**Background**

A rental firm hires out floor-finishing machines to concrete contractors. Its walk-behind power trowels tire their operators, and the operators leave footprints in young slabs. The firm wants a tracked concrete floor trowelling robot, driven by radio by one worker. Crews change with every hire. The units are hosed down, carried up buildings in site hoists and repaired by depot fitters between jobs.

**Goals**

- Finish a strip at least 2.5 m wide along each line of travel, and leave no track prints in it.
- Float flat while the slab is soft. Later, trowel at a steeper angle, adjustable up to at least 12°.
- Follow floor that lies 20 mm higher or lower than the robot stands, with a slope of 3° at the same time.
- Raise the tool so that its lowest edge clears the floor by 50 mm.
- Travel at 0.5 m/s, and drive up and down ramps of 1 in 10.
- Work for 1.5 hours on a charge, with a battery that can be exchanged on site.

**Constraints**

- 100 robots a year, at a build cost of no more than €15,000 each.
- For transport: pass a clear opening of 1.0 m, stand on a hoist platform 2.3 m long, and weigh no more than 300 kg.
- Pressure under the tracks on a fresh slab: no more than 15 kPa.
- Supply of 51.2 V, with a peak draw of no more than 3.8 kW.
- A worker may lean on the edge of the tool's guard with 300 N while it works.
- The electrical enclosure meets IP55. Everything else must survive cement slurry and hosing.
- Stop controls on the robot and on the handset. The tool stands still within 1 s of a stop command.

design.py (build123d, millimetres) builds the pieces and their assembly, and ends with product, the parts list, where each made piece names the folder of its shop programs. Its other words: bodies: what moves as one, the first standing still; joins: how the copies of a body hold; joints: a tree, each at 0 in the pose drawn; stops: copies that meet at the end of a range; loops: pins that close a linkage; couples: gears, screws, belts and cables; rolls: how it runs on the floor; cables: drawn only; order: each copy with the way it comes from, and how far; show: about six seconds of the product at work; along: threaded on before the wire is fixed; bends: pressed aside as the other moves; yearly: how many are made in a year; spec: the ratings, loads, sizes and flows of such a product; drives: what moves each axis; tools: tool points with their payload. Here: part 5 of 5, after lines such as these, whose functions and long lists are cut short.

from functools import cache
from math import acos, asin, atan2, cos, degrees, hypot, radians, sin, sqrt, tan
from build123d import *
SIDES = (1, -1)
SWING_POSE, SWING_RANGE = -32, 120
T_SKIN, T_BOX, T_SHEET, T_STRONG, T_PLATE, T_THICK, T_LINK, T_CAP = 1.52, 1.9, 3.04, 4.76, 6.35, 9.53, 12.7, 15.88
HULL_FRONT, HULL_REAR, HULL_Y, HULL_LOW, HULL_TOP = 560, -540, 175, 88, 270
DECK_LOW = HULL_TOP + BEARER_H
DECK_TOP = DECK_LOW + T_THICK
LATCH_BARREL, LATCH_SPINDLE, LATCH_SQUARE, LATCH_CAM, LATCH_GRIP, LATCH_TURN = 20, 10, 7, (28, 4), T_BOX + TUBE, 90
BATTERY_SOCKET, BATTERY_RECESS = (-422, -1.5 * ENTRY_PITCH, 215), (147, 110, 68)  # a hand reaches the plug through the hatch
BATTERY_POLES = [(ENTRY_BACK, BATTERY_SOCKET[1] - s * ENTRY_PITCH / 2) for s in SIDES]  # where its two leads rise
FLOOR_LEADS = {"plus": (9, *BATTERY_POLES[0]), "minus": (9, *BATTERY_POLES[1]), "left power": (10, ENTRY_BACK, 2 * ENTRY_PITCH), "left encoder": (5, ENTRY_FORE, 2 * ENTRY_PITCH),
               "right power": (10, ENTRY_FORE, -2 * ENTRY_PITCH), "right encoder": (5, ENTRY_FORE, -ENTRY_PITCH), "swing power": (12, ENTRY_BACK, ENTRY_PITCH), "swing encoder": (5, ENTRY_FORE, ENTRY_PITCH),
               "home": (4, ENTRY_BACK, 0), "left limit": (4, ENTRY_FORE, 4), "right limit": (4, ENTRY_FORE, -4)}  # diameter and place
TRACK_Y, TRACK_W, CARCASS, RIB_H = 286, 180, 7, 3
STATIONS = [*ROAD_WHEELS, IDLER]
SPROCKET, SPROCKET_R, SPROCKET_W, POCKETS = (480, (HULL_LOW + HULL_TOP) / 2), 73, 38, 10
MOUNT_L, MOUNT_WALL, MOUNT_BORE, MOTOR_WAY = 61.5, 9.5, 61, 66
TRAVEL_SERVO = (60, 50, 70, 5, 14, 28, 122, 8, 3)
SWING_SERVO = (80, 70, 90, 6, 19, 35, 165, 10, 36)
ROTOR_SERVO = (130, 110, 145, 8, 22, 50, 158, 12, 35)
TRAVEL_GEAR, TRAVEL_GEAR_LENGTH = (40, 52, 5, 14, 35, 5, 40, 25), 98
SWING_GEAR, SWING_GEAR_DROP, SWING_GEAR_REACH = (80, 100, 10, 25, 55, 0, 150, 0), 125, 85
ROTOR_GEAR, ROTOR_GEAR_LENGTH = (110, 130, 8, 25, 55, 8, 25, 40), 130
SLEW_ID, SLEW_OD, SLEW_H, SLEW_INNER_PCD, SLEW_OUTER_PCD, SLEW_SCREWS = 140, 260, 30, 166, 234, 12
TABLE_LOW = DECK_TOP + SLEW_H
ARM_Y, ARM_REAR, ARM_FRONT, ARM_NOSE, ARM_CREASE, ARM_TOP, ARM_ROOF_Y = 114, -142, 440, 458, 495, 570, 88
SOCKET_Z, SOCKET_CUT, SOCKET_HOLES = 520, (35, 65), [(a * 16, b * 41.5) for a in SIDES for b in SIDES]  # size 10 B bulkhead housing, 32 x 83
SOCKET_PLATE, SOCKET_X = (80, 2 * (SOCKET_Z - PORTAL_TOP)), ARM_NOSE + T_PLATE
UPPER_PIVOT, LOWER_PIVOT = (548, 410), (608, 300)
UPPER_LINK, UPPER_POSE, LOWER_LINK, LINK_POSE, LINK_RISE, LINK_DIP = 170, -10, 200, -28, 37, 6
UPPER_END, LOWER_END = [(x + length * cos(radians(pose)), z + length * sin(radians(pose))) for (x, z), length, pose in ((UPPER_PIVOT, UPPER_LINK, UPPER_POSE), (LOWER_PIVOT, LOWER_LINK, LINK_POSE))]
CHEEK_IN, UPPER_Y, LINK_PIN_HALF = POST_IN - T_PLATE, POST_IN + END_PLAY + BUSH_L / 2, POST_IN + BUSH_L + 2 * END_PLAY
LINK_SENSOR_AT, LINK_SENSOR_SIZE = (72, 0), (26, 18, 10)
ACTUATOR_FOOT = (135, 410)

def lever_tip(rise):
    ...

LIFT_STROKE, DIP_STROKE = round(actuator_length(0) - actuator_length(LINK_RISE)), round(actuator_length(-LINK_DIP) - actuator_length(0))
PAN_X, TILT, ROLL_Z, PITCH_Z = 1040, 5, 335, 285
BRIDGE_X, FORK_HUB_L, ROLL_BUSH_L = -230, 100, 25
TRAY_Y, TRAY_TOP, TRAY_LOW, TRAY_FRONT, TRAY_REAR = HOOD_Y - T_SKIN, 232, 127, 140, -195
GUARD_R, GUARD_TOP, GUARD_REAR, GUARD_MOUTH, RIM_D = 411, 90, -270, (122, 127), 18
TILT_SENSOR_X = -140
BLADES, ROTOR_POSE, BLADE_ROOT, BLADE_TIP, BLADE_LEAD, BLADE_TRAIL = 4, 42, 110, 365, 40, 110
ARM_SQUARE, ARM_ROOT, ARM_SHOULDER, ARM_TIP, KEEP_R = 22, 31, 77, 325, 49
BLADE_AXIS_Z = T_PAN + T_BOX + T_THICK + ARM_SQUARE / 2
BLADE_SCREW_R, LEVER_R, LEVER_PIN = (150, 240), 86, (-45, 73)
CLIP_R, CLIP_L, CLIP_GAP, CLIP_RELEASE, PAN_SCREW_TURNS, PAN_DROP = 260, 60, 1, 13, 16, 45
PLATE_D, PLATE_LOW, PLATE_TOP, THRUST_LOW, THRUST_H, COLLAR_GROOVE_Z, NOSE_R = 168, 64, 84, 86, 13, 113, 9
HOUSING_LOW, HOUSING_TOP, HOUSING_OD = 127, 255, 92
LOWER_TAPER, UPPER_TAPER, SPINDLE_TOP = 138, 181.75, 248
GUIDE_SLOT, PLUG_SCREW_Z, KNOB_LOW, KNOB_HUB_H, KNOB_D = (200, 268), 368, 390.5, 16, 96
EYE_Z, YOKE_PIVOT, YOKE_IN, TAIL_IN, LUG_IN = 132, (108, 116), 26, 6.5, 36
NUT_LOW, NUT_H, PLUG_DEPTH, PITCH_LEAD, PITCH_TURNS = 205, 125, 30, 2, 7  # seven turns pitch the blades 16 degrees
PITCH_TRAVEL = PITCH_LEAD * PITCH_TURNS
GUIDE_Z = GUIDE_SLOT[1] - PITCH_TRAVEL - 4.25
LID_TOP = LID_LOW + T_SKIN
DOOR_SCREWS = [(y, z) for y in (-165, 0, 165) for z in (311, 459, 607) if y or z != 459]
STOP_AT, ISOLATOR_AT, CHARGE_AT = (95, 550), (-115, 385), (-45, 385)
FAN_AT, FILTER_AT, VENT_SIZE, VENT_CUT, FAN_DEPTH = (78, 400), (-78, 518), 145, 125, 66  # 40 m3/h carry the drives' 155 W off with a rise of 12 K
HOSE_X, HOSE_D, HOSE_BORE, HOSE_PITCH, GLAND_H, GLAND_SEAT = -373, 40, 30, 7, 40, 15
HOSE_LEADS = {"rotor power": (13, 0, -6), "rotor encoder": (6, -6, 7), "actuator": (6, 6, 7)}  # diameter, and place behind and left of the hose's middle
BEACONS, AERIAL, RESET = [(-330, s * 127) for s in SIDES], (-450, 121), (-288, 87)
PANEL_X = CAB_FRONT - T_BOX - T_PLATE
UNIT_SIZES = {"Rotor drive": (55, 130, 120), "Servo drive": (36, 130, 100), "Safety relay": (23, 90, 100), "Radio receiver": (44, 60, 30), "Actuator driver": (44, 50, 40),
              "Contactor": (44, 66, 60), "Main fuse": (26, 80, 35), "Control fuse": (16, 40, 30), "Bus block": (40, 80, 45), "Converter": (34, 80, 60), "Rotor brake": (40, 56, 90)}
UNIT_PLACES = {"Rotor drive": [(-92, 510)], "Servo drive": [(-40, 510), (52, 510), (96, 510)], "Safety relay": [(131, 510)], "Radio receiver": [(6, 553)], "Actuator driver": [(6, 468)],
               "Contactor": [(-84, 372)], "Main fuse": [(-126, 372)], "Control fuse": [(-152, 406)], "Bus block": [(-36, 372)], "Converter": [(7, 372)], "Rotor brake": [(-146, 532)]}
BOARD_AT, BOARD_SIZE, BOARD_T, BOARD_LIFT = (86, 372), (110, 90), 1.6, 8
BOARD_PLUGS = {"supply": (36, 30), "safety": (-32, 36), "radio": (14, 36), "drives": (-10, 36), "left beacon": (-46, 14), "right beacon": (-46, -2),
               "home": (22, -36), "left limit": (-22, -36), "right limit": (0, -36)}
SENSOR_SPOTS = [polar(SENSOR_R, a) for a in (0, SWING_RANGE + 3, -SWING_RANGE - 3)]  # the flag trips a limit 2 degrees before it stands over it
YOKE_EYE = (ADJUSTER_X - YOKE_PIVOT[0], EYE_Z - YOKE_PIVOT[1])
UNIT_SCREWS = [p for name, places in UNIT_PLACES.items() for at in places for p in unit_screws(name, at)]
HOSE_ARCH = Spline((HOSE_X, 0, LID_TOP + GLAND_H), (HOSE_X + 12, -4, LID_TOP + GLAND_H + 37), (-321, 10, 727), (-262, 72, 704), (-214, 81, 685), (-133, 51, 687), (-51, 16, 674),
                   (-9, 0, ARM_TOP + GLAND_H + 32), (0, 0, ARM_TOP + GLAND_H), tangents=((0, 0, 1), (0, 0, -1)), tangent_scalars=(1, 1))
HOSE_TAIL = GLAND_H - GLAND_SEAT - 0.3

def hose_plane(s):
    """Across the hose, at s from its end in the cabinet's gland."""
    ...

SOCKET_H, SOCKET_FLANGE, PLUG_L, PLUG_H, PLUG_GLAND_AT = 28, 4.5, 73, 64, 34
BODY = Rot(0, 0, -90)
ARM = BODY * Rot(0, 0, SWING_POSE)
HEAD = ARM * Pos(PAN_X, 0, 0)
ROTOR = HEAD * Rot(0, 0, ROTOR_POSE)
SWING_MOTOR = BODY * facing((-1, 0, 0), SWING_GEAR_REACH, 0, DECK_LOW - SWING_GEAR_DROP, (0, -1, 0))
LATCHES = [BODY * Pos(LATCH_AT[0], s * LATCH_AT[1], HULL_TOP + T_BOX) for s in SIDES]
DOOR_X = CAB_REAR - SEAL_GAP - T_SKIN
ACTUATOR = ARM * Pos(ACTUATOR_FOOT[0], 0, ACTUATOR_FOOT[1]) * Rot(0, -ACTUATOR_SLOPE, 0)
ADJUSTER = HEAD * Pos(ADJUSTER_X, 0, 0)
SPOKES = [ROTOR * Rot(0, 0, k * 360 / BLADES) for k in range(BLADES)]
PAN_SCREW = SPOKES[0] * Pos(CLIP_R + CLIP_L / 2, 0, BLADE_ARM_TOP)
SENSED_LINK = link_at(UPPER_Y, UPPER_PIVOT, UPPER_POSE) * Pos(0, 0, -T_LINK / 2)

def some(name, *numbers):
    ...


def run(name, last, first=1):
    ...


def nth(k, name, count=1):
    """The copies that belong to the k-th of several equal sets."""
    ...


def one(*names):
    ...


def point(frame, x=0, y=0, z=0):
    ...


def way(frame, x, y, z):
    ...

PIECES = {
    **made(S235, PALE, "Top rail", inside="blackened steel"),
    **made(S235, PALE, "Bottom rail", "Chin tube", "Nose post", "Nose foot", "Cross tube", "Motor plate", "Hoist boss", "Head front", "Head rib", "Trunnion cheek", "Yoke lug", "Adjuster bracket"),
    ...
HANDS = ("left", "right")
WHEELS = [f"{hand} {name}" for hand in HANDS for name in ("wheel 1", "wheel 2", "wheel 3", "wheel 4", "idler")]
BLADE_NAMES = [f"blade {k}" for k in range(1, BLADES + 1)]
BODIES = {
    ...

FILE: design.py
    **{blade: [c for name, count in (("Blade arm", 1), ("Blade", 1), ("Blade bar", 1), ("Blade screw", 2), ("Blade lever", 1), ("Lever pin", 1)) for c in nth(k, name, count)]
       for k, blade in enumerate(BLADE_NAMES, 1)},
    "pan": one("Pan") + run("Pan clip", BLADES),
    "pan screw": one("Pan screw"),
    "pressure plate": one("Pressure plate", "Plate bush", "Collar bearing inner"),
    "collar": one("Thrust collar", "Collar bearing outer"),
    "yoke": one("Yoke boss") + run("Yoke arm", 2) + run("Yoke tail", 2),
    "pitch rod": one("Pitch nut", "Eye bolt", "Guide screw", "Tail pin") + ["Pin clip-3"],
    "knob": one("Pitch screw", "Knob hub", "Knob star", "Knob pin", "Knob bearing upper"),
}


def joined(how, first, *others):
    return [[first, other, how] for group in others for other in ([group] if isinstance(group, str) else group)]


JOINS = [
    # MIG fillets on the steel frames; TIG on the aluminium hood, guard and turntable
    *joined("weld", "Hull floor-1", run("Bottom rail", 2), "Cross tube-1"),

    *[j for k in (1, 2) for j in (
        *joined("weld", f"Bottom rail-{k}", f"Chin tube-{k}", "Cross tube-1", f"Hull side-{k}", f"Motor plate-{k}", nth(k, "Outrigger pad", 2)),
        *joined("weld", f"Nose post-{k}", f"Chin tube-{k}", f"Motor plate-{k}"),
        *joined("weld", f"Chin tube-{k}", f"Nose foot-{k}"),
        *joined("weld", f"Top rail-{k}", f"Nose post-{k}", "Cross tube-2", "Battery stop-1", f"Hull side-{k}", f"Motor plate-{k}", f"Deck bearer-{k}", nth(k, "Outrigger pad", 2), some("Hoist boss", k, k + 2)),
        *joined("rests", "Deck cover-1", f"Top rail-{k}"),
        *joined("weld", f"Hull side-{k}", "Rear deck-1", "Hull gate-1"),
        *joined("weld", f"Track beam-{k}", f"Beam cap-{k}", f"Keel-{k}", nth(k, "Outrigger", 2)),
        *joined("weld", f"Beam tail-{k}", f"Beam cap-{k}", f"Tail cap-{k}", f"Keel-{k}", nth(k, "Keel gusset", 8)[3::4]),
        *joined("weld", f"Track beam-{k}", nth(k, "Keel gusset", 8)[:3], nth(k, "Keel gusset", 8)[4:7]),
        *joined("weld", f"Keel-{k}", f"Tail cap-{k}", nth(k, "Wheel housing", 5)[:4], nth(k, "Keel gusset", 8), nth(k, "Idler nut", 2)),
        *joined("weld", f"Idler arm-{k}", f"Wheel housing-{5 * k}"),
        *joined("press", f"Drive housing-{k}", nth(k, "Drive bearing outer", 2), f"Drive seal-{k}"),
        *joined("weld", f"Wrist post-{k}", "Arm beam-1", "Wrist bar-1", "Wrist sill-1", f"Wrist cheek-{k}", nth(k, "Post boss", 2)),
        *joined("weld", "Arm pad-1", f"Actuator lug-{k}"),
        *joined("linked", f"Wrist pin-{k}", f"Pull ring-{k}"),
        *joined("press", f"Upper link-{k}", nth(k, "Link bush", 2)),
        *joined("snap", f"Ball plunger-{k}", f"Wrist pin-{k}"),
        *joined("weld", f"Wrist lug-{k}", one("Wrist sill", "Lug roof")),
        *joined("weld", f"Lower link-{k}", f"Link hub-{k}", "Link boss-1"),
        *joined("press", f"Link hub-{k}", nth(k + 2, "Link bush", 2)),
        *joined("press", "Link boss-1", f"Link bush-{k + 8}"),
        *joined("weld", "Link tube-1", f"Lower link-{k}", f"Lift lever-{k}"),
        *joined("weld", f"Carrier cheek-{k}", one("Carrier plate", "Carrier shelf")),
        *joined("weld", "Fork bridge-1", f"Fork arm-{k}"),
        *joined("press", f"Fork arm-{k}", f"Pitch bush-{k}"),
        *joined("weld", "Head tray-1", f"Trunnion cheek-{k}"),
        *joined("weld", f"Yoke lug-{k}", one("Head front", "Head rib", "Head tray")),
        *joined("crimp", f"Guard stay-{k}", nth(k, "Guard nut", 3)),
        *joined("crimp", f"Hood side-{k}", nth(k, "Hood side nut", 2)),
        *joined("weld", "Yoke boss-1", f"Yoke arm-{k}", f"Yoke tail-{k}"),
        *joined("weld", f"Hood side-{k}", one("Hood roof", "Hood front")))],
    *[[f"Outrigger-{k}", f"Outrigger flange-{k}", "weld"] for k in range(1, 5)],
    *[j for k in range(1, 11) for j in joined("press", f"Wheel housing-{k}", nth(k, "Wheel bearing outer", 2)) + joined("press", f"Wheel axle-{k}", nth(k, "Wheel bearing inner", 2))],
    *[j for k in range(1, BLADES + 1) for j in ([f"Blade-{k}", f"Blade bar-{k}", "weld"], ["Pan-1", f"Pan clip-{k}", "weld"],
                                                  [f"Blade arm-{k}", f"Blade lever-{k}", "weld"], [f"Blade lever-{k}", f"Lever pin-{k}", "press"])],
    *joined("press", "Slew deck-1", run("Ring dowel", 3)),
    *joined("clamp", "Swing lock-1", one("Swing reducer output", "Swing hub")),
    *joined("weld", "Turntable-1", "Turntable skirt-1"),
    *joined("weld", "Arm beam-1", one("Arm pad", "Arm tail", "Arm nose", "Wrist sill")),
    *joined("weld", "Arm nose-1", one("Wrist bar", "Socket plate")),
    *joined("weld", "Carrier plate-1", one("Carrier shelf", "Roll axle")),
    *joined("weld", "Fork hub-1", "Fork bridge-1"),
    *joined("press", "Fork hub-1", run("Roll bush", 2)),
    *joined("weld", "Head tray-1", one("Head front", "Head rib")),
    *joined("weld", "Head front-1", one("Head rib", "Adjuster bracket")),
    *joined("weld", "Guard-1", one("Guard rim", "Cross stay"), run("Guard stay", 2)),
    *joined("weld", "Cross stay-1", "Guard rim-1", run("Guard stay", 2)),
    *joined("press", "Spindle housing-1", run("Taper bearing cup", 2), "Spindle seal-1"),
    *joined("press", "Spider-1", run("Blade bush", 2 * BLADES), run("Blade seal", BLADES)),
    *joined("press", "Pressure plate-1", one("Plate bush", "Collar bearing inner")),
    *joined("press", "Thrust collar-1", "Collar bearing outer-1"),
    *joined("weld", "Adjuster tube-1", "Adjuster flange-1"),
    *joined("weld", "Knob hub-1", "Knob star-1"),
    *joined("press", "Knob pin-1", one("Knob hub", "Pitch screw")),
    *joined("weld", "Hood front-1", "Hood recess-1"),
    *joined("weld", "Hood roof-1", "Hood gable-1"),
    *joined("weld", "Cabinet shell-1", one("Cabinet floor", "Cabinet frame")),
    *joined("snap", "Hose gland-1", "Hose-1"),
    *joined("press", "Hose gland-1", "Gland insert-1"),
    *joined("snap", "Cabinet door-1", one("Filter fan", "Exit filter")),
    # rivet nuts, set after coating
    *joined("crimp", "Hull gate-1", run("Hatch nut", 6)),
    *joined("crimp", "Rear deck-1", run("Cabinet nut", 4)),
    *joined("crimp", "Arm tail-1", run("Roof nut", 2)),
    *joined("crimp", "Arm nose-1", run("Roof nut", 4, 3)),
    *joined("crimp", "Head tray-1", run("Buffer nut", 4), run("Tilt sensor nut", 2), run("Hood nut", 6)),
    *joined("crimp", "Cabinet shell-1", run("Lid nut", 4)),
    *joined("crimp", "Cabinet floor-1", run("Entry nut", 4)),
    *joined("crimp", "Cabinet frame-1", run("Door nut", len(DOOR_SCREWS))),
    # gaskets are stuck on; screws, bumpers, handle feet and the lid's fittings on the outside of the cabinet are bedded in sealant
    *joined("glue", "Cabinet lid-1", "Lid gasket-1"),
    *joined("glue", "Cabinet door-1", "Door gasket-1"),
    *joined("glue", "Cabinet floor-1", run("Cabinet screw", 4)),
    *joined("glue", "Cabinet shell-1", run("Wall screw", 6), run("Bumper", 2), run("Bow handle", 2)),
    *[j for k in (1, 2) for j in joined("glue", f"Bow handle-{k}", nth(k, "Handle screw", 2))],
    *joined("glue", "Cabinet lid-1", run("Beacon", 2), one("Aerial", "Reset button", "Hose gland")),
    *[j for k in (1, 2) for j in joined("glue", f"Bumper-{k}", nth(k, "Bumper screw", 2))],
    # medium-strength thread locker, which a key undoes, on the screws that turn with their shafts or take a pivot's rocking
    *[j for k in range(1, 11) for j in joined("glue", f"Wheel axle-{k}", nth(k, "Axle screw", 2))],
    *[j for k in (1, 2) for j in joined("glue", f"Sprocket hub-{k}", nth(k, "Sprocket screw", 6))],
    *[[shaft, f"End screw-{k}", "glue"] for k, shaft in enumerate(run("Drive shaft", 2) + one("Roll axle", "Spindle"), 1)],
    *[j for k, pin in enumerate(run("Link pin", 2) + one("Carrier pin"), 1) for j in joined("glue", pin, nth(k, "Pin screw", 2))],
    *[j for k in range(1, BLADES + 1) for j in joined("glue", f"Blade bar-{k}", nth(k, "Blade screw", 2))],
    *joined("glue", "Spider-1", run("Keep screw", BLADES)),
    *joined("glue", "Pitch nut-1", "Guide screw-1"),
]

UP, DOWN, AHEAD, BACK, LEFT, RIGHT = (0, 0, 1), (0, 0, -1), (1, 0, 0), (-1, 0, 0), (0, 1, 0), (0, -1, 0)


def joint(name, kind, parent, child, frame, at=(0, 0, 0), axis=UP, **more):
    return {"name": name, "type": kind, "on": parent, "moves": child, "at": point(frame, *at), "axis": way(frame, *axis), **more}


def side_on(p, y=0):
    return p[0], y, p[1]


RAISED = {"lift": -LIFT_STROKE}
PAN_OFF = {**RAISED, "head roll": 0, "head pitch": 0, "pan screw": 360 * PAN_SCREW_TURNS, "pan lock.turn": CLIP_RELEASE, "pan lock.slide": -PAN_DROP}
JOINTS = [
    *[joint(f"{hand} track", "hinge", "hull", f"{hand} sprocket", BODY, side_on(SPROCKET, s * TRACK_Y), LEFT) for hand, s in zip(HANDS, SIDES)],
    *[joint(f"{hand} motor", "hinge", "hull", f"{hand} motor", BODY, side_on(SPROCKET, s * 100), LEFT) for hand, s in zip(HANDS, SIDES)],
    *[joint(wheel, "hinge", "hull", wheel, BODY, side_on(at, s * TRACK_Y), LEFT) for wheel, (s, at) in zip(WHEELS, [(s, at) for s in SIDES for at in STATIONS])],
    *[joint(f"{hand} latch", "hinge", "hull", f"{hand} latch", latch, axis=(0, 0, s), range=[0, LATCH_TURN], holds_by=[f"Latch lever-{k}", f"Deck latch-{k}"])
      for k, (hand, s, latch) in enumerate(zip(HANDS, SIDES, LATCHES), 1)],
    joint("swing", "hinge", "hull", "arm", BODY, (0, 0, TABLE_LOW), range=[-SWING_RANGE - SWING_POSE, SWING_RANGE - SWING_POSE]),
    joint("swing motor", "hinge", "hull", "swing motor", SWING_MOTOR),
    joint("actuator foot", "hinge", "arm", "actuator", ARM, side_on(ACTUATOR_FOOT), RIGHT),
    joint("lift", "slide", "actuator", "actuator rod", ACTUATOR, (200, 0, 0), AHEAD, range=[-LIFT_STROKE, DIP_STROKE]),
    joint("lower link", "hinge", "arm", "lower link", ARM, side_on(LOWER_PIVOT), RIGHT),
    *[joint(f"{hand} upper link", "hinge", "arm", f"{hand} upper link", ARM, side_on(UPPER_PIVOT, s * UPPER_Y), RIGHT) for hand, s in zip(HANDS, SIDES)],
    joint("carrier", "hinge", "lower link", "carrier", ARM, side_on(LOWER_END), RIGHT),
    joint("head roll", "hinge", "carrier", "fork", HEAD, (BRIDGE_X, 0, ROLL_Z), AHEAD, range=[-TILT, TILT], holds_by=["Buffer-1", "Fork bridge-1"]),
    joint("head pitch", "hinge", "fork", "head", HEAD, (0, 0, PITCH_Z), LEFT, range=[-TILT, TILT], holds_by=["Buffer-3", "Fork arm-1"]),
    joint("pan spin", "hinge", "head", "rotor", HEAD, (0, 0, LOWER_TAPER)),
    joint("rotor motor", "hinge", "head", "rotor motor", HEAD, (0, 0, HOUSING_TOP + ROTOR_GEAR_LENGTH)),
    # the clips hook over the blade arms with 1 mm of play; with its screw out and turned clear of them, the pan is lowered by hand
    joint("pan lock", "turn-slide", "rotor", "pan", HEAD, range={"turn": [0, CLIP_RELEASE], "slide": [-PAN_DROP, 0]}, comes_out=True, holds_by=one("Pan clip", "Blade arm"),
          after={**RAISED, "pan screw": 360 * PAN_SCREW_TURNS, "pan lock.turn": CLIP_RELEASE}),
    joint("pan screw", "screw", BLADE_NAMES[0], "pan screw", PAN_SCREW, pitch=1, range=[0, 360 * PAN_SCREW_TURNS], comes_out=True),
    joint("pitch knob", "hinge", "head", "knob", ADJUSTER, (0, 0, KNOB_LOW), range=[-360 * PITCH_TURNS, 0], after=PAN_OFF, holds_by=one("Pitch screw", "Pitch nut")),
    joint("pitch rod", "slide", "head", "pitch rod", ADJUSTER, (0, 0, GUIDE_Z), range=[0, PITCH_TRAVEL]),
    joint("yoke", "hinge", "head", "yoke", HEAD, side_on(YOKE_PIVOT), RIGHT),
    joint("collar", "slide", "head", "collar", HEAD, (0, 0, COLLAR_GROOVE_Z), range=[-PITCH_TRAVEL, 0]),
    joint("pressure plate", "slide", "rotor", "pressure plate", HEAD, (0, 0, PLATE_TOP), range=[-PITCH_TRAVEL, 0]),
    *[joint(blade, "hinge", "rotor", blade, spoke, (KEEP_R, 0, BLADE_AXIS_Z), AHEAD) for blade, spoke in zip(BLADE_NAMES, SPOKES)],
]

LOOPS = [
    {"between": ["actuator rod", "lower link"], "at": point(ARM, *side_on(lever_tip(0))), "axis": way(ARM, *RIGHT)},
    *[{"between": [f"{hand} upper link", "carrier"], "at": point(ARM, *side_on(UPPER_END, s * UPPER_Y)), "axis": way(ARM, *RIGHT)} for hand, s in zip(HANDS, SIDES)],
    {"between": ["yoke", "pitch rod"], "type": "slot", "at": point(ADJUSTER, 0, 0, EYE_Z), "axis": way(ARM, *RIGHT), "along": way(HEAD, *Vector(side_on(YOKE_EYE)).normalized())},
    {"between": ["collar", "yoke"], "type": "slot", "at": point(HEAD, 0, YOKE_IN + T_THICK / 2, COLLAR_GROOVE_Z), "axis": way(ARM, *RIGHT), "along": way(ARM, *AHEAD)},
    {"between": ["collar", "pressure plate"], "at": point(HEAD, 0, 0, THRUST_LOW + THRUST_H / 2), "axis": list(UP)},
    *[{"between": ["pressure plate", blade], "type": "slot", "at": point(spoke, 58, *LEVER_PIN), "axis": way(spoke, *AHEAD), "along": way(spoke, *LEFT)} for blade, spoke in zip(BLADE_NAMES, SPOKES)],
]

COUPLES = [
    *[{"follows": f"{hand} motor", "drive": f"{hand} track", "ratio": TRAVEL_GEAR[6], "between": [f"Travel reducer input-{k}", f"Travel reducer output-{k}"], "unit": True} for k, hand in enumerate(HANDS, 1)],
    *[{"follows": wheel, "drive": f"{HANDS[k // 5]} track", "between": [f"Road wheel-{2 * k + 2}", f"Sprocket-{k // 5 + 1}"], "belt": f"Track-{k // 5 + 1}"} for k, wheel in enumerate(WHEELS)],
    {"follows": "swing motor", "drive": "swing", "ratio": SWING_GEAR[6], "between": one("Swing reducer input", "Swing reducer output"), "unit": True},
    {"follows": "rotor motor", "drive": "pan spin", "ratio": ROTOR_GEAR[6], "between": one("Rotor reducer input", "Rotor reducer output"), "unit": True},
    {"follows": "pitch rod", "drive": "pitch knob", "ratio": -PITCH_LEAD / 360, "between": one("Pitch nut", "Pitch screw")},
]

STOPS = [
    *[{"joint": f"{hand} latch", "at": at, "between": [f"Latch cam-{k}", f"Deck latch-{k}"]} for k, hand in enumerate(HANDS, 1) for at in (0, LATCH_TURN)],
    *[{"joint": "head roll", "at": s * TILT, "between": one("Fork bridge", "Carrier shelf")} for s in SIDES],
    *[{"joint": "head pitch", "at": s * TILT, "between": one("Fork arm", "Head tray")} for s in SIDES],
    {"joint": "pitch knob", "at": 0, "between": one("Thrust collar", "Spindle housing")},
    {"joint": "pitch knob", "at": -360 * PITCH_TURNS, "between": one("Guide screw", "Adjuster tube")},
]


def put(copies, frame=BODY, towards=UP, travel=60, **more):
    return {"put": [copies] if isinstance(copies, str) else list(copies), "from": way(frame, *towards), "travel": travel, **more}


def led(copies, frame, *moves):
    return {"put": [copies] if isinstance(copies, str) else list(copies), "path": [way(frame, *move) for move in moves]}


def group(name, first, *steps):
    return {"group": name, "steps": [{"put": [first] if isinstance(first, str) else first}, *steps]}


def sideways(name, frame=BODY, count=1, travel=60, first=1, inward=False):
    """Steps for the left and the right copies, each from its own side."""
    return [put(nth(k, name, count), frame, (0, -s if inward else s, 0), travel) for k, s in enumerate(SIDES, first)]


def gearmotor(name, k, frame, back):
    return group(f"{name} gearmotor {k}", [f"{name} reducer{part}-{k}" for part in ("", " input", " output")],
                 put([f"{name} servo-{k}", f"{name} servo shaft-{k}"], frame, back), put(nth(k, f"{name} servo screw", 4), frame, back, 30))


def track_unit(k, s):
    out, inward, axles = (0, s, 0), (0, -s, 0), range(5 * k - 4, 5 * k + 1)
    inner, outer = [2 * a - 1 for a in axles], [2 * a for a in axles]
    rings = lambda numbers: some("Wheel bearing inner", *numbers) + some("Wheel bearing outer", *numbers)
    drive_bearing = lambda n: [f"Drive bearing inner-{n}", f"Drive bearing outer-{n}"]
    return [
        gearmotor("Travel", k, BODY, inward),
        group(f"mount {k}", f"Reducer mount-{k}", put(f"@Travel gearmotor {k}", BODY, inward, 110), put(nth(k, "Travel reducer screw", 4), BODY, out)),
        group(f"drive {k}", f"Drive housing-{k}", put(drive_bearing(2 * k - 1), BODY, inward), put(f"Drive spacer-{k}", BODY, out), put(drive_bearing(2 * k), BODY, out), put(f"Drive seal-{k}", BODY, out),
              put(f"Drive shaft-{k}", BODY, inward, 150)),
        group(f"travel unit {k}", f"@mount {k}", put(f"@drive {k}", BODY, out)), put(f"@travel unit {k}", BODY, out, 200),
        put(nth(k, "Drive housing screw", 4), BODY, out, 210), put(f"Drive key-{k}", BODY, AHEAD, 90), put(f"Sprocket hub-{k}", BODY, out, 70),
        put(f"End washer-{k}", BODY, out), put(f"End screw-{k}", BODY, out), put(f"Sprocket-{k}", BODY, out, 120), put(f"Sprocket ring-{k}", BODY, out), put(nth(k, "Sprocket screw", 6), BODY, out),
        group(f"idler arm {k}", f"Idler arm-{k}", put(f"Wheel housing-{5 * k}", BODY, out)),
        group(f"track frame {k}", f"Track beam-{k}", *[put(f"{name}-{k}", BODY, BACK) for name in ("Beam cap", "Beam tail", "Tail cap")], put(f"Keel-{k}", BODY, DOWN),
              put(nth(k, "Outrigger", 2), BODY, inward), put(nth(k, "Outrigger flange", 2), BODY, inward),
              put(some("Wheel housing", *axles[:4]), BODY, out), *sideways("Keel gusset", count=4, first=2 * k - 1), put(nth(k, "Idler nut", 2), BODY, inward),
              group(f"tensioner {k}", f"Tension screw-{k}", put(f"Tension nut-{k}", BODY, AHEAD, 50)), put(f"@tensioner {k}", BODY, BACK, 90),
              put(f"@idler arm {k}", BODY, BACK, 200), put(nth(k, "Idler washer", 2), BODY, out), put(nth(k, "Idler bolt", 2), BODY, out),
              *[group(f"axle {a}", f"Wheel axle-{a}", put(rings([2 * a - 1]), BODY, inward)) for a in axles], *[put(f"@axle {a}", BODY, inward, 130) for a in axles], put(rings(outer), BODY, out),
              *[put(some(name, *inner), BODY, inward) for name in ("Road wheel", "Axle washer", "Axle screw")]),
        put(f"@track frame {k}", BODY, out, 250), led(nth(2 * k - 1, "Outrigger screw", 4), BODY, (0, -s * 60, 0), (0, 0, 200)),
        led(nth(2 * k, "Outrigger screw", 4), BODY, (0, -s * 60, 0), (140, 0, 0), (0, 0, 200)), put(f"Track-{k}", BODY, out, 220),
        *[put(some(name, *outer), BODY, out) for name in ("Road wheel", "Axle washer", "Axle screw")],
    ]


def blade_unit(k):
    spoke = SPOKES[k - 1]
    return (group(f"blade plate {k}", f"Blade-{k}", put(f"Blade bar-{k}")),
            group(f"blade {k}", f"Blade arm-{k}", put(f"Blade lever-{k}", spoke, BACK, 90), put(f"Lever pin-{k}", spoke, BACK), put(f"@blade plate {k}", BODY, DOWN), put(nth(k, "Blade screw", 2))),
            put(f"Blade bush-{2 * k - 1}", spoke, AHEAD), put(f"Blade bush-{2 * k}", spoke, AHEAD), put(f"Blade seal-{k}", spoke, AHEAD), put(f"Grease nipple-{k}", spoke, RIGHT, 15),
            put(f"@blade {k}", spoke, AHEAD), put(f"Keep screw-{k}", spoke, LEFT, 15))


def taper(k):
    return [f"Taper bearing cup-{k}", f"Taper bearing cone-{k}"]


ORDER = [
    # hull
    {"put": ["Hull floor-1"]}, put(run("Bottom rail", 2)), put("Cross tube-1"), put(run("Chin tube", 2)), put(run("Nose foot", 2), BODY, DOWN), put(run("Nose post", 2)), *sideways("Motor plate"), put(run("Outrigger pad", 4)), put(run("Top rail", 2)),
    put("Cross tube-2"), put("Battery stop-1"), put(run("Hoist boss", 4)), put(run("Deck bearer", 2)), *sideways("Hull side"), put("Rear deck-1"), put("Hull gate-1", BODY, BACK),
    put(run("Cabinet nut", 4)), put(run("Hatch nut", 6), BODY, BACK),
    *[step for k, s in enumerate(SIDES, 1) for step in track_unit(k, s)],
    # swing unit and turntable
    gearmotor("Swing", 1, BODY, AHEAD),
    group("swing unit", "Slew deck-1", put(run("Ring dowel", 3)), put("@Swing gearmotor 1", BODY, DOWN), put(run("Swing reducer screw", 4)), put(one("Slewing ring outer", "Slewing ring inner")), put(run("Ring screw", SLEW_SCREWS)),
          put(run("Swing sensor", 3)), put(run("Fine nut", 3))),
    put("@swing unit", travel=220), put(run("Deck screw", 6)),
    group("deck cover", "Deck cover-1", *[put([f"Deck latch-{k}", f"Latch lever-{k}"]) for k in (1, 2)], put(run("Latch screw", 4), BODY, DOWN)), put("@deck cover"),
    *[led(f"{name}-{k}", BODY, (0, 0, -16), (0, -s * 50, 0), (260, 0, 0)) for k, s in enumerate(SIDES, 1) for name in ("Latch cam", "Cam washer", "Cam screw")], put(run("Hoist plug", 4)),
    put("Battery-1", BODY, BACK, 450), put("Battery hatch-1", BODY, BACK), put(run("Hatch screw", 6) + run("Battery screw", 2), BODY, BACK),
    group("turntable", "Turntable-1", put("Turntable skirt-1", BODY, DOWN), put("Swing hub-1", BODY, DOWN), put(run("Hub screw", 6)), put("Sensor flag-1", BODY, DOWN)), put("@turntable"), put("Swing lock-1"),
    # arm and lift
    group("lower link", "Link tube-1", *sideways("Lift lever", ARM), *sideways("Lower link", ARM), *sideways("Link hub", ARM), put("Link boss-1", ARM, LEFT, 140),
          *[put(f"Link bush-{k}", ARM, towards, 20) for k, towards in enumerate((RIGHT, LEFT, LEFT, RIGHT, LEFT, RIGHT), 5)]),
    group("carrier", "Carrier plate-1", put("Roll axle-1", ARM, AHEAD), *sideways("Carrier cheek", ARM), put("Carrier shelf-1"), put(run("Buffer", 2), ARM, DOWN, 20)),
    *[group(f"upper link {k}", f"Upper link-{k}", put(nth(k, "Link bush", 2), ARM, (0, s, 0))) for k, s in enumerate(SIDES, 1)],
    group("arm", "Arm beam-1", put("Arm pad-1", travel=170), put(run("Actuator lug", 2), travel=170), put("Arm tail-1", ARM, BACK), put(run("Wrist post", 2), ARM, AHEAD), put("Wrist sill-1", ARM, AHEAD),
          put("Wrist bar-1", ARM, AHEAD), *sideways("Post boss", ARM, 2), put(run("Wrist cheek", 2), ARM, AHEAD), put(run("Wrist lug", 2), ARM, AHEAD), put("Lug roof-1", travel=20),
          put("Arm nose-1", ARM, AHEAD), put("Socket plate-1", ARM, AHEAD), put(run("Roof nut", 4))),
    put("@arm"), put(run("Arm screw", SLEW_SCREWS), travel=250),
    led(one("Lift actuator", "Actuator rod"), ARM, (30, 0, 0), (0, 42, 0), (-258, 0, 0), (0, 0, 200)), put("@lower link", ARM, AHEAD, 150), put("Link pin-1", ARM, LEFT, 220), *sideways("Pin washer", ARM), *sideways("Pin screw", ARM),
    put("Actuator pin-1", ARM, LEFT, 45), put("Actuator pin-2", ARM, LEFT, 45), put(run("Pin clip", 2), ARM, BACK, 14),
    put("@carrier", ARM, AHEAD, 120), put("Carrier pin-1", ARM, LEFT, 200), put("Link pin-2", ARM, LEFT, 210), *[put(f"@upper link {k}", ARM, (0, s, 0)) for k, s in enumerate(SIDES, 1)],
    *sideways("Pin washer", ARM, first=3), *sideways("Pin screw", ARM, first=3), *sideways("Pin washer", ARM, first=5), *sideways("Pin screw", ARM, first=5),
    *[step for k, s in enumerate(SIDES, 1) for step in (group(f"ear {k}", f"Pin guide-{k}", put(f"Ball plunger-{k}", ARM, BACK, 25), put(f"Wrist ear-{k}", ARM, (0, s, 0)), put(nth(k, "Pin guide screw", 2), ARM, (0, s, 0))), put(f"@ear {k}", ARM, (0, s, 0)))],
    *sideways("Wrist pin", ARM, travel=100), *sideways("Ear screw", ARM, 2, 70),
    {"put": run("Pull ring", 2), "in_place": "opened"}, put("Link sensor-1", ARM, LEFT), put(run("Link sensor screw", 2), ARM, LEFT),
    put("Wrist socket-1", ARM, AHEAD), put(run("Socket screw", 4), ARM, AHEAD), put(one("Wrist plug", "Plug gland"), ARM, AHEAD),
    # head, built on a bench
    group("spindle unit", "Spindle housing-1", put(taper(1), BODY, DOWN), put("Spindle spacer-1", travel=120), put("Spindle shim-1", travel=100), put(taper(2), travel=100), put("Spindle seal-1", BODY, DOWN),
          put("Spindle-1", travel=250), put("Spindle sleeve-1", BODY, DOWN, 130)),
    gearmotor("Rotor", 1, BODY, UP),
    group("yoke", "Yoke boss-1", *sideways("Yoke tail", ARM), *sideways("Yoke arm", ARM)),
    group("knob", "Knob hub-1", put("Knob star-1")),
    group("pitch screw", "Adjuster plug-1", put("Pitch screw-1", BODY, DOWN, 80), put(one("Knob bearing lower", "Knob bearing upper")), put("@knob"), put("Knob pin-1", ARM, AHEAD), put("Pitch nut-1", BODY, DOWN), put("Eye bolt-1", BODY, DOWN)),
    group("adjuster", "Adjuster tube-1", put("Adjuster flange-1", BODY, DOWN)),
    group("thrust", "Pressure plate-1", put("Plate bush-1", BODY, DOWN), put(one("Collar bearing inner", "Collar bearing outer")), put("Thrust collar-1")),
    group("rotor", "Spider-1", put("@thrust"), *[step for k in range(1, BLADES + 1) for step in blade_unit(k)]),
    group("guard", "Guard-1", put("Guard rim-1", BODY, DOWN), put(run("Guard stay", 2), BODY, DOWN), put("Cross stay-1", BODY, DOWN), *sideways("Guard nut", ARM, 3, inward=True)),
    group("head", "Head tray-1", put(run("Trunnion cheek", 2)), group("head front", "Head front-1", put("Head rib-1", ARM, BACK), put(run("Yoke lug", 2), ARM, BACK), put("Adjuster bracket-1", ARM, AHEAD)), put("@head front", ARM, AHEAD, 90),
          put("@guard", BODY, DOWN), *sideways("Guard screw", ARM, 3, 30, inward=True),
          put(run("Buffer nut", 4) + run("Tilt sensor nut", 2)), *sideways("Hood nut", ARM, 3), put(run("Buffer", 6, 3)), put("Tilt sensor-1"), put(run("Tilt sensor screw", 2)),
          put("@spindle unit", travel=290), put("@Rotor gearmotor 1"), put(run("Rotor reducer screw", 4), BODY, DOWN, 260),
          put("Spindle key-1", ROTOR, AHEAD, 20), put("@rotor", BODY, DOWN, 130), put("End washer-4", BODY, DOWN), put("End screw-4", BODY, DOWN),
          put("@yoke", ARM, AHEAD, 450), put("Yoke pin-1", ARM, LEFT, 200), put("Yoke clip-1", BODY, DOWN),
          put("@adjuster"), put(run("Adjuster screw", 4), travel=240), put("@pitch screw", travel=290), put("Plug screw-1", ARM, AHEAD), put("Guide screw-1", ARM, LEFT),
          put("Tail pin-1", ARM, LEFT), put("Pin clip-3", ARM, BACK, 14),
          group("fork", "Fork bridge-1", put("Fork hub-1", ARM, AHEAD, 70), put(run("Fork arm", 2), ARM, AHEAD), put("Roll bush-1", ARM, BACK), put("Roll bush-2", ARM, AHEAD), *sideways("Pitch bush", ARM)),
          put("@fork", travel=330), *sideways("Trunnion screw", ARM), *[led(f"Trunnion nut-{k}", ARM, (0, -s * 8, 0), (110, 0, 0), (0, 0, 200)) for k, s in enumerate(SIDES, 1)],
          group("pan", "Pan-1", put(run("Pan clip", BLADES))), {**put("@pan", BODY, DOWN), "turn": {"at": point(HEAD), "axis": list(UP), "angle": CLIP_RELEASE}}, put("Pan screw-1")),
    put("@head", ARM, AHEAD, 150), put("End washer-3", ARM, AHEAD, 20), put("End screw-3", ARM, AHEAD, 35),
    group("hood", "Hood front-1", put("Hood recess-1", ARM, BACK), *sideways("Hood side", ARM), put("Hood roof-1"), put("Hood gable-1", ARM, BACK),
          *sideways("Hood side nut", ARM, 2), *sideways("Hood side screw", ARM, 2)), put("@hood", travel=450), *sideways("Hood screw", ARM, 3),
    # cabinet and covers
    group("electronics", "Electronics plate-1", *[put(run(name, len(places)), BODY, BACK) for name, places in UNIT_PLACES.items()], put(run("Unit screw", len(UNIT_SCREWS)), BODY, BACK, 140),
          put(run("Standoff", 4), BODY, BACK), put("Control board-1", BODY, BACK), put(run("Board screw", 4), BODY, BACK)),
    group("cabinet", "Cabinet shell-1", put("Cabinet floor-1", BODY, DOWN), put("Cabinet frame-1", BODY, BACK), put(run("Entry nut", 4), travel=340),
          put(one("Entry gasket", "Entry frame", "Cable grommet"), travel=330), put(run("Entry screw", 4), travel=340), *sideways("Bow handle"),
          *sideways("Handle screw", count=2, travel=20, inward=True), put("@electronics", travel=330), *sideways("Lid nut", count=2), put(run("Door nut", len(DOOR_SCREWS)), BODY, BACK),
          put(run("Wall screw", 6), BODY, AHEAD), put(run("Bumper", 2), BODY, AHEAD), put(run("Bumper screw", 4), BODY, AHEAD)),
    put("@cabinet", travel=350), put(run("Cabinet screw", 4), travel=20),
    group("lid", "Cabinet lid-1", put("Lid gasket-1", BODY, DOWN, 100), *[put([f"Beacon-{k}", f"Beacon lens-{k}"]) for k in (1, 2)], put(one("Aerial", "Reset button", "Hose gland")),
          put(run("Panel nut", 2) + run("Fine nut", 5, 4) + one("Gland nut"), BODY, DOWN), put("Gland insert-1")),
    put("@lid", travel=100), *sideways("Lid screw", count=2),
    group("door", "Cabinet door-1", put("Door gasket-1", BODY, AHEAD), put(one("Stop button", "Isolator", "Charge socket", "Filter fan", "Exit filter"), BODY, BACK, 80), put(run("Panel nut", 5, 3), BODY, AHEAD)),
    put("@door", BODY, BACK), put(run("Door screw", len(DOOR_SCREWS)), BODY, BACK),
    group("arm cover", "Arm cover-1", put("Hose gland-2"), put("Gland nut-2", BODY, DOWN)), put("@arm cover", travel=100), put(run("Roof screw", 4)), put("Hose-1"),
]


# Wiring

def stations(body, frame, *points):
    return [(body, Vector(point(frame, *p))) for p in points]


def hull(*points):
    return stations("hull", BODY, *points)


def lead(d, route, finish="black rubber"):
    """A cable laid along straight runs, with each corner bent round at 3.4 diameters."""
    ways = [(b - a).normalized() for (_, a), (_, b) in zip(route, route[1:])]
    through = [(*route[0], ways[0])]
    for (body, corner), before, after in zip(route[1:], ways, ways[1:]):
        cut = 3.4 * d * tan(radians(before.get_angle(after)) / 2)
        through += [(body, corner - before * cut, before), (body, corner + after * cut, after)] if cut > 1.5 else [(body, corner, before + after)]
    return drawn(d, [*through, (*route[-1], ways[-1])], finish)


def drawn(d, through, finish="black rubber"):
    return {"d": d, "finish": finish, "through": [[body, [round(v, 2) for v in at], [round(v, 4) for v in heading.normalized()]] for body, at, heading in through]}


def terminal(name, dy=0, dz=0, k=0):
    y, z = UNIT_PLACES[name][k]
    return PANEL_X - UNIT_SIZES[name][2], y + dy, z + dz


def plug(name):
    return PANEL_X - BOARD_LIFT - BOARD_T, BOARD_AT[0] - BOARD_PLUGS[name][0], BOARD_AT[1] + BOARD_PLUGS[name][1]


def door_terminal(at, dy, dz=0):
    return DOOR_X + 42, at[0] + dy, at[1] + dz


def jumper(d, a, b, x, finish="black rubber"):
    """Between two terminals on the plate, standing out to x."""
    return lead(d, hull(a, (x, *a[1:]), (x, *b[1:]), b), finish)


def crossing(d, a, b, x, y, z, finish="black rubber"):
    """From the plate to the door, in a loop that rises at x to (y, z); it lets the door be set aside with its leads on."""
    near = b[0] + 3.6 * d
    return lead(d, hull(a, (x, *a[1:]), (x, y, z), (near, y, z), (near, *b[1:]), b), finish)


def to_lid(d, a, at, depth, x, z):
    return lead(d, hull(a, (x, *a[1:]), (x, at[1], z), *([(*at, z)] if x != at[0] else []), (*at, LID_TOP - depth)))


def to_hull(name, a, lane, *onward):
    """Down through the entry frame in the cabinet's floor, and forward over the battery, in a lane beside the swing reducer."""
    d, x, y = FLOOR_LEADS[name]
    return lead(d, hull(a, (x, *a[1:]), (x, y, min(a[2] - 1, 320 + 3.4 * d)), (x, y, 259 + d / 2), (-330, lane, 270), (-140, lane, 270), *onward))


def up_the_hose(name, a, x, z, *onward):
    """From the plate up through the hose, and down the swing axis into the arm."""
    d, *offset = HOSE_LEADS[name]
    start = lead(d, hull(a, (x, *a[1:]), (x, offset[1], z), (HOSE_X - offset[0], offset[1], z + 62), (HOSE_X - offset[0], offset[1], LID_TOP)))
    planes = [hose_plane(HOSE_TAIL + HOSE_ARCH.length * k / 14) for k in range(15)]
    arch = drawn(d, [("hull", Vector(point(BODY, *p.from_local_coords((offset[1], offset[0])))), Vector(way(BODY, *p.z_dir))) for p in planes])
    foot = tuple((ARM.inverse() * BODY * Pos(*offset)).position)[:2]
    end = lead(d, stations("arm", ARM, (*foot, ARM_TOP - 3), (*foot, onward[0][2]), *onward))
    return {**start, "through": start["through"] + arch["through"] + end["through"]}


def battery_lead(k):
    x, _, z = BATTERY_SOCKET
    return (x, BATTERY_POLES[k][1], z), (*BATTERY_POLES[k], z)


def motor_leads(name, k, lanes, socket, run_to):
    """Power and encoder, from the k-th servo drive to a socket in the hull."""
    for kind, lane, dz, rise in zip(("power", "encoder"), lanes, (-45, -25), (-5, 7)):
        end = Vector(socket) + Vector(0, 0, rise)
        yield to_hull(f"{name} {kind}", terminal("Servo drive", 0, dz, k), lane, *run_to(lane, end), tuple(end))


def travel_run(y, end):
    return (-70, y, 232), (220, y, 232), (370, end.Y, end.Z)


def swing_run(y, end):
    return (-95, y + 20, 258), (-40, y + 60, end.Z + 40), (60, y + 60, end.Z), (end.X, y + 60, end.Z)


def servo_socket(sizes):
    """How far the socket's face stands from the motor's axis, and its middle behind the flange."""
    return sizes[0] / 2 + 14, sizes[6] - sizes[8] - 14


RED = "#b3261e rubber"
TRAVEL_SOCKET = (SPROCKET[0] - servo_socket(TRAVEL_SERVO)[0], HULL_Y + MOUNT_L - MOUNT_WALL - TRAVEL_GEAR_LENGTH - servo_socket(TRAVEL_SERVO)[1])
SWING_SOCKET = (SWING_GEAR_REACH + servo_socket(SWING_SERVO)[1], servo_socket(SWING_SERVO)[0], DECK_LOW - SWING_GEAR_DROP)
ROTOR_SOCKET = (-servo_socket(ROTOR_SERVO)[0], 0, HOUSING_TOP + ROTOR_GEAR_LENGTH + servo_socket(ROTOR_SERVO)[1])
ACTUATOR_SOCKET = tuple((ARM.inverse() * ACTUATOR * Pos(175, 0, 43)).position)
SENSOR_TAIL = DECK_TOP - 24
HEAD_LOOP = [("arm", ARM, (SOCKET_X + SOCKET_H + PLUG_GLAND_AT, 48.5, SOCKET_Z), LEFT), ("arm", ARM, (549, 106, 484), (0.7, 0.5, -1)), ("left upper link", ARM, (614, 91, 441), (0.75, -1, -0.3)),
             ("carrier", ARM, (667, 34, 447), (1, -0.4, 0.3)), ("head", HEAD, (-150, 2, ROTOR_SOCKET[2] - 3), (1, -0.07, 0.1)), ("head", HEAD, ROTOR_SOCKET, AHEAD)]
LINK_SENSOR_TAIL = Vector(point(ARM.inverse() * SENSED_LINK, LINK_SENSOR_AT[0], LINK_SENSOR_AT[1] - LINK_SENSOR_SIZE[1] / 2, -LINK_SENSOR_SIZE[2] / 2))
LINK_LOOP = [("left upper link", ARM, tuple(LINK_SENSOR_TAIL), DOWN), ("left upper link", ARM, (640, 96, 370), (1, 0, -0.1)), ("carrier", ARM, (725, 90, 342), (1, -0.05, 0.1)),
             ("fork", HEAD, (BRIDGE_X - 10, 88, 390), (1, -0.1, 0.1)),
             ("head", HEAD, (TILT_SENSOR_X - 10, 25, 330), (0.3, -0.4, -1)), ("head", HEAD, (TILT_SENSOR_X, 12, TRAY_TOP + 22), DOWN)]
# The safety relay's lead goes from unit to unit: place, and height of its socket
STOP_CHAIN = [("Safety relay", 0, 14), ("Servo drive", 2, 52), ("Servo drive", 1, 52), ("Actuator driver", 0, 18), ("Servo drive", 0, 52), ("Rotor drive", 0, 52), ("Rotor brake", 0, -16)]


def slack(d, route, finish="black rubber"):
    return drawn(d, [(body, Vector(point(frame, *at)), Vector(way(frame, *heading))) for body, frame, at, heading in route], finish)


# Rails
#   48 V: battery, 51.2 V 60 Ah > main fuse 100 A > isolator > contactor > bus block, in 16 mm2; 69 A with all drives at their rating.
#   The bus block fuses each way: 50 A to the rotor drive (6 mm2), 25 A to each servo drive (2.5 mm2), 5 A to the actuator driver.
#   Charging, 30 A: charge socket > the isolator's supply side and the bus block's minus, so the robot stays off while it charges.
#   24 V, 2.5 A: control fuse 5 A, fed ahead of the contactor > converter > safety relay, control board and filter fan; 1.3 A drawn. The board makes its own 3.3 V.
#   CAN: radio receiver > control board > servo drives > actuator driver > rotor drive > tilt sensor > link sensor.
# Loads and inputs, with the motors' phase currents; motor cables are rated for 90 deg C
#   Right and left travel servos, 11 A (22 A peak): servo drives 1 and 3; 4 x 1.5 mm2 and the brake's pair in the shielded 10 mm cable, encoder in the 5 mm one, through the cabinet's floor.
#   Swing servo, 19 A (31 A peak): servo drive 2; 4 x 2.5 mm2 and the brake's pair in the 12 mm cable, encoder in the 5 mm one.
#   Rotor servo, 36 A (64 A peak): rotor drive, with the rotor brake across its phases; 4 x 6 mm2 in the 13 mm cable and the 6 mm encoder cable
#   up the hose to the wrist connector's 70 A and signal contacts, and on in the 18 mm head cable.
#   Tilt sensor and link sensor: 24 V and CAN in the encoder cable and the head cable, which branches at the rotor servo's socket.
#   Lift actuator, 3.1 A, with its feedback and end switches: actuator driver, 6 mm cable up the hose. It follows the link sensor, which keeps its pin clear of the slots' ends while the pan floats.
#   Three swing sensors: inputs of the control board. Two beacons: its outputs. Aerial: radio receiver. The board's own LED is read with the door off.
# Stop, category 1: stop button, the radio's stop contact, reset button and the board's watchdog go to the safety relay.
#   At once, it has every drive brake its motor, the rotor in 0.2 s. After 0.5 s it opens both STO channels of each drive and the actuator driver's enable, and drops the contactor,
#   whose mirror contact bars the reset if it has welded. The brakes of the swing and travel servos close, the travel drives short their motors' windings, and the rotor brake shorts the rotor servo through its resistors, as it does when the supply fails.
# Each lead ends in a keyed plug or a ring lug, which is not drawn
CABLES = [
    lead(9, hull(*battery_lead(0), (*BATTERY_POLES[0], 348), (-380, *terminal("Main fuse", 0, -24)[1:]), terminal("Main fuse", 0, -24)), RED),
    lead(9, hull(*battery_lead(1), (*BATTERY_POLES[1], 342), terminal("Bus block", 1, -30))),
    crossing(9, terminal("Main fuse", 0, 22), door_terminal(ISOLATOR_AT, -5, -4), -404, -146, 476, RED),
    crossing(9, terminal("Contactor", -14, 18), door_terminal(ISOLATOR_AT, 5, 4), -404, -126, 476, RED),
    jumper(9, terminal("Contactor", 0, -22), terminal("Bus block", -8, 30), -366, RED),
    jumper(5, door_terminal(ISOLATOR_AT, 4, -6), door_terminal(CHARGE_AT, -5), -480, RED),
    crossing(5, terminal("Bus block", 12, -30), door_terminal(CHARGE_AT, 5), -436, -10, 450),
    jumper(10, terminal("Bus block", -9, 14), terminal("Rotor drive", 18, -50), -430),
    *[jumper(7, terminal("Bus block", 8, 14 - 10 * k), terminal("Servo drive", 0, -56, k), -398 - 9 * k) for k in range(3)],
    jumper(5, terminal("Bus block", 8, 28), terminal("Actuator driver", -10, -14), -340),
    jumper(4, terminal("Contactor", 10, 28), terminal("Control fuse", 0, 14), -346, RED),
    jumper(4, terminal("Control fuse", 0, 4), terminal("Converter", -6, 34), -378, RED),
    jumper(4, terminal("Bus block", 10, -18), terminal("Converter", -4, -24), -350),
    jumper(4, terminal("Converter", 6, 10), plug("supply"), -350),
    jumper(4, terminal("Converter", 6, -8), terminal("Safety relay", 0, -36), -428),
    jumper(4, terminal("Safety relay", 0, -24), plug("safety"), -388),
    jumper(4, terminal("Safety relay", 0, -8), terminal("Contactor", 12, 4), -446),

    *[jumper(5, terminal(a, -4, dz, k), terminal(b, 4, next_dz, next_k), -412) for (a, k, dz), (b, next_k, next_dz) in zip(STOP_CHAIN, STOP_CHAIN[1:])],
    jumper(13, terminal("Rotor drive", -14, -42), terminal("Rotor brake", 0, 17), -440),
    jumper(4, terminal("Converter", 6, 24), (DOOR_X + FAN_DEPTH, FAN_AT[0] + 48, FAN_AT[1] + 48), -440),
    crossing(4, terminal("Safety relay", 0, 22), door_terminal(STOP_AT, 0), -420, 131, 570),
    jumper(4, terminal("Radio receiver", 13, 4), terminal("Safety relay", 0, 8), -408),
    to_lid(3, terminal("Safety relay", 0, 36), (RESET[0], RESET[1]), 18, -392, 590),
    to_lid(3, terminal("Radio receiver", 13, 18), AERIAL, 12, -400, 582),
    jumper(4, terminal("Radio receiver", 13, -16), plug("radio"), -380),
    jumper(4, plug("drives"), terminal("Servo drive", 8, 10, 2), -386),
    jumper(4, terminal("Servo drive", 0, 30, 2), terminal("Servo drive", 0, 30, 1), -386),
    jumper(4, terminal("Servo drive", -8, 10, 1), terminal("Actuator driver", 12, 12), -386),
    jumper(4, terminal("Actuator driver", -12, 12), terminal("Servo drive", 8, 10), -386),
    jumper(4, terminal("Servo drive", 0, 30), terminal("Rotor drive", 14, 30), -406),
    to_lid(3, plug("left beacon"), BEACONS[0], 14, -404, 590),
    to_lid(3, plug("right beacon"), BEACONS[1], 14, -416, 590),
    *motor_leads("left", 2, (78, 90), (*TRAVEL_SOCKET, SPROCKET[1]), travel_run),
    *motor_leads("right", 0, (-78, -90), (TRAVEL_SOCKET[0], -TRAVEL_SOCKET[1], SPROCKET[1]), travel_run),
    *motor_leads("swing", 1, (50, 62), SWING_SOCKET, swing_run),
    to_hull("home", plug("home"), 20, (-100, 20, 258), (-70, 68, 250), (90, 68, 250), (*SENSOR_SPOTS[0], 250), (*SENSOR_SPOTS[0], SENSOR_TAIL)),
    to_hull("left limit", plug("left limit"), 104, (-118, 110, 256), (*SENSOR_SPOTS[1], 256), (*SENSOR_SPOTS[1], SENSOR_TAIL)),
    to_hull("right limit", plug("right limit"), -104, (-118, -110, 256), (*SENSOR_SPOTS[2], 256), (*SENSOR_SPOTS[2], SENSOR_TAIL)),
    up_the_hose("rotor power", terminal("Rotor drive", 0, -20), -450, 530, (120, 0, SOCKET_Z), (SOCKET_X - 14, 0, SOCKET_Z)),
    up_the_hose("rotor encoder", terminal("Rotor drive", 0, 5), -466, 530, (120, 0, SOCKET_Z - 16), (SOCKET_X - 14, 0, SOCKET_Z - 16)),
    up_the_hose("actuator", terminal("Actuator driver", 0, 0), -345, 520, (120, 50, 500), (370, 50, 490), (370, 0, ACTUATOR_SOCKET[2]), ACTUATOR_SOCKET),
    slack(18, HEAD_LOOP, "#2b2c35 rubber"),
    slack(4, LINK_LOOP),
    lead(5, stations("head", HEAD, (ROTOR_SOCKET[0] + 7, 0, ROTOR_SOCKET[2] - 12), (ROTOR_SOCKET[0] + 7, 0, 440), (TILT_SENSOR_X, 0, 330), (TILT_SENSOR_X, 0, TRAY_TOP + 22))),
]

product = {
    "name": "Tracked concrete trowelling robot",
    "yearly": 100,
    "pieces": PIECES,
    "bodies": BODIES,
    "joins": JOINS,
    "joints": JOINTS,
    "stops": STOPS,
    "loops": LOOPS,
    "couples": COUPLES,
    "bends": [[f"Buffer-{k}", other] for k, other in enumerate(["Fork bridge-1"] * 2 + ["Fork arm-1"] * 2 + ["Fork arm-2"] * 2, 1)],
    "rolls": {"along": way(BODY, *AHEAD), "wheels": [[wheel, f"Road wheel-{2 * k}"] for k, wheel in enumerate(WHEELS, 1) if "wheel" in wheel], "driven_by": "left wheel 1"},
    "drives": [
        *[{"joint": f"{hand} track", "by": [f"Travel servo-{k}", f"Travel servo shaft-{k}"], "rated": 48, "peak": 96, "speed": 450, "brake": True} for k, hand in enumerate(HANDS, 1)],
        {"joint": "swing", "by": one("Swing servo", "Swing servo shaft"), "rated": 260, "peak": 416, "speed": 45, "brake": True},
        {"joint": "lift", "by": one("Lift actuator", "Actuator rod"), "rated": 5000, "peak": 6000, "speed": 9, "brake": True},
        {"joint": "pan spin", "by": one("Rotor servo", "Rotor servo shaft"), "rated": 112, "peak": 200, "speed": 720},
    ],
    "tools": [{"on": "Pan-1", "at": point(HEAD), "payload_kg": 0}],
    "cables": CABLES,
    "order": ORDER,
    "show": [
        {"move": {"swing": -40, "pan spin": 540, "left track": -101, "right track": -101}, "seconds": 0.9, "steady": True},
        {"move": {"swing": 80, "pan spin": 2160, "left track": -404, "right track": -404}, "seconds": 2.7, "steady": True},
        {"move": {"swing": -SWING_POSE, "pan spin": 2820, "left track": -528, "right track": -528, "lift": -9}, "seconds": 1.1, "steady": True},
        {"move": {"lift": -40}, "seconds": 3.5, "steady": True},
    ],
    "spec": {
        "grams": 236000,
        "volts": 51.2, "watts": 3800,
        "ip": 55,  # of the cabinet and the bought units; hull, arm and hood are open and drain
        "work": [{"drive": "lift", "by": "motor", "out": "lower link", "travel": LINK_RISE + LINK_DIP, "newtons": 215000, "rated": 5000}],
        "loads": [{"joint": "swing", "newton_metres": 260}, {"joint": "pan spin", "newton_metres": 112}, *({"joint": f"{hand} track", "newton_metres": 48} for hand in HANDS),
                  {"on": "Guard-1", "newtons": 300, "way": list(DOWN), "at": point(HEAD, 0, GUARD_R - 15, GUARD_TOP)}],  # a worker leans on the guard's edge
    },
}
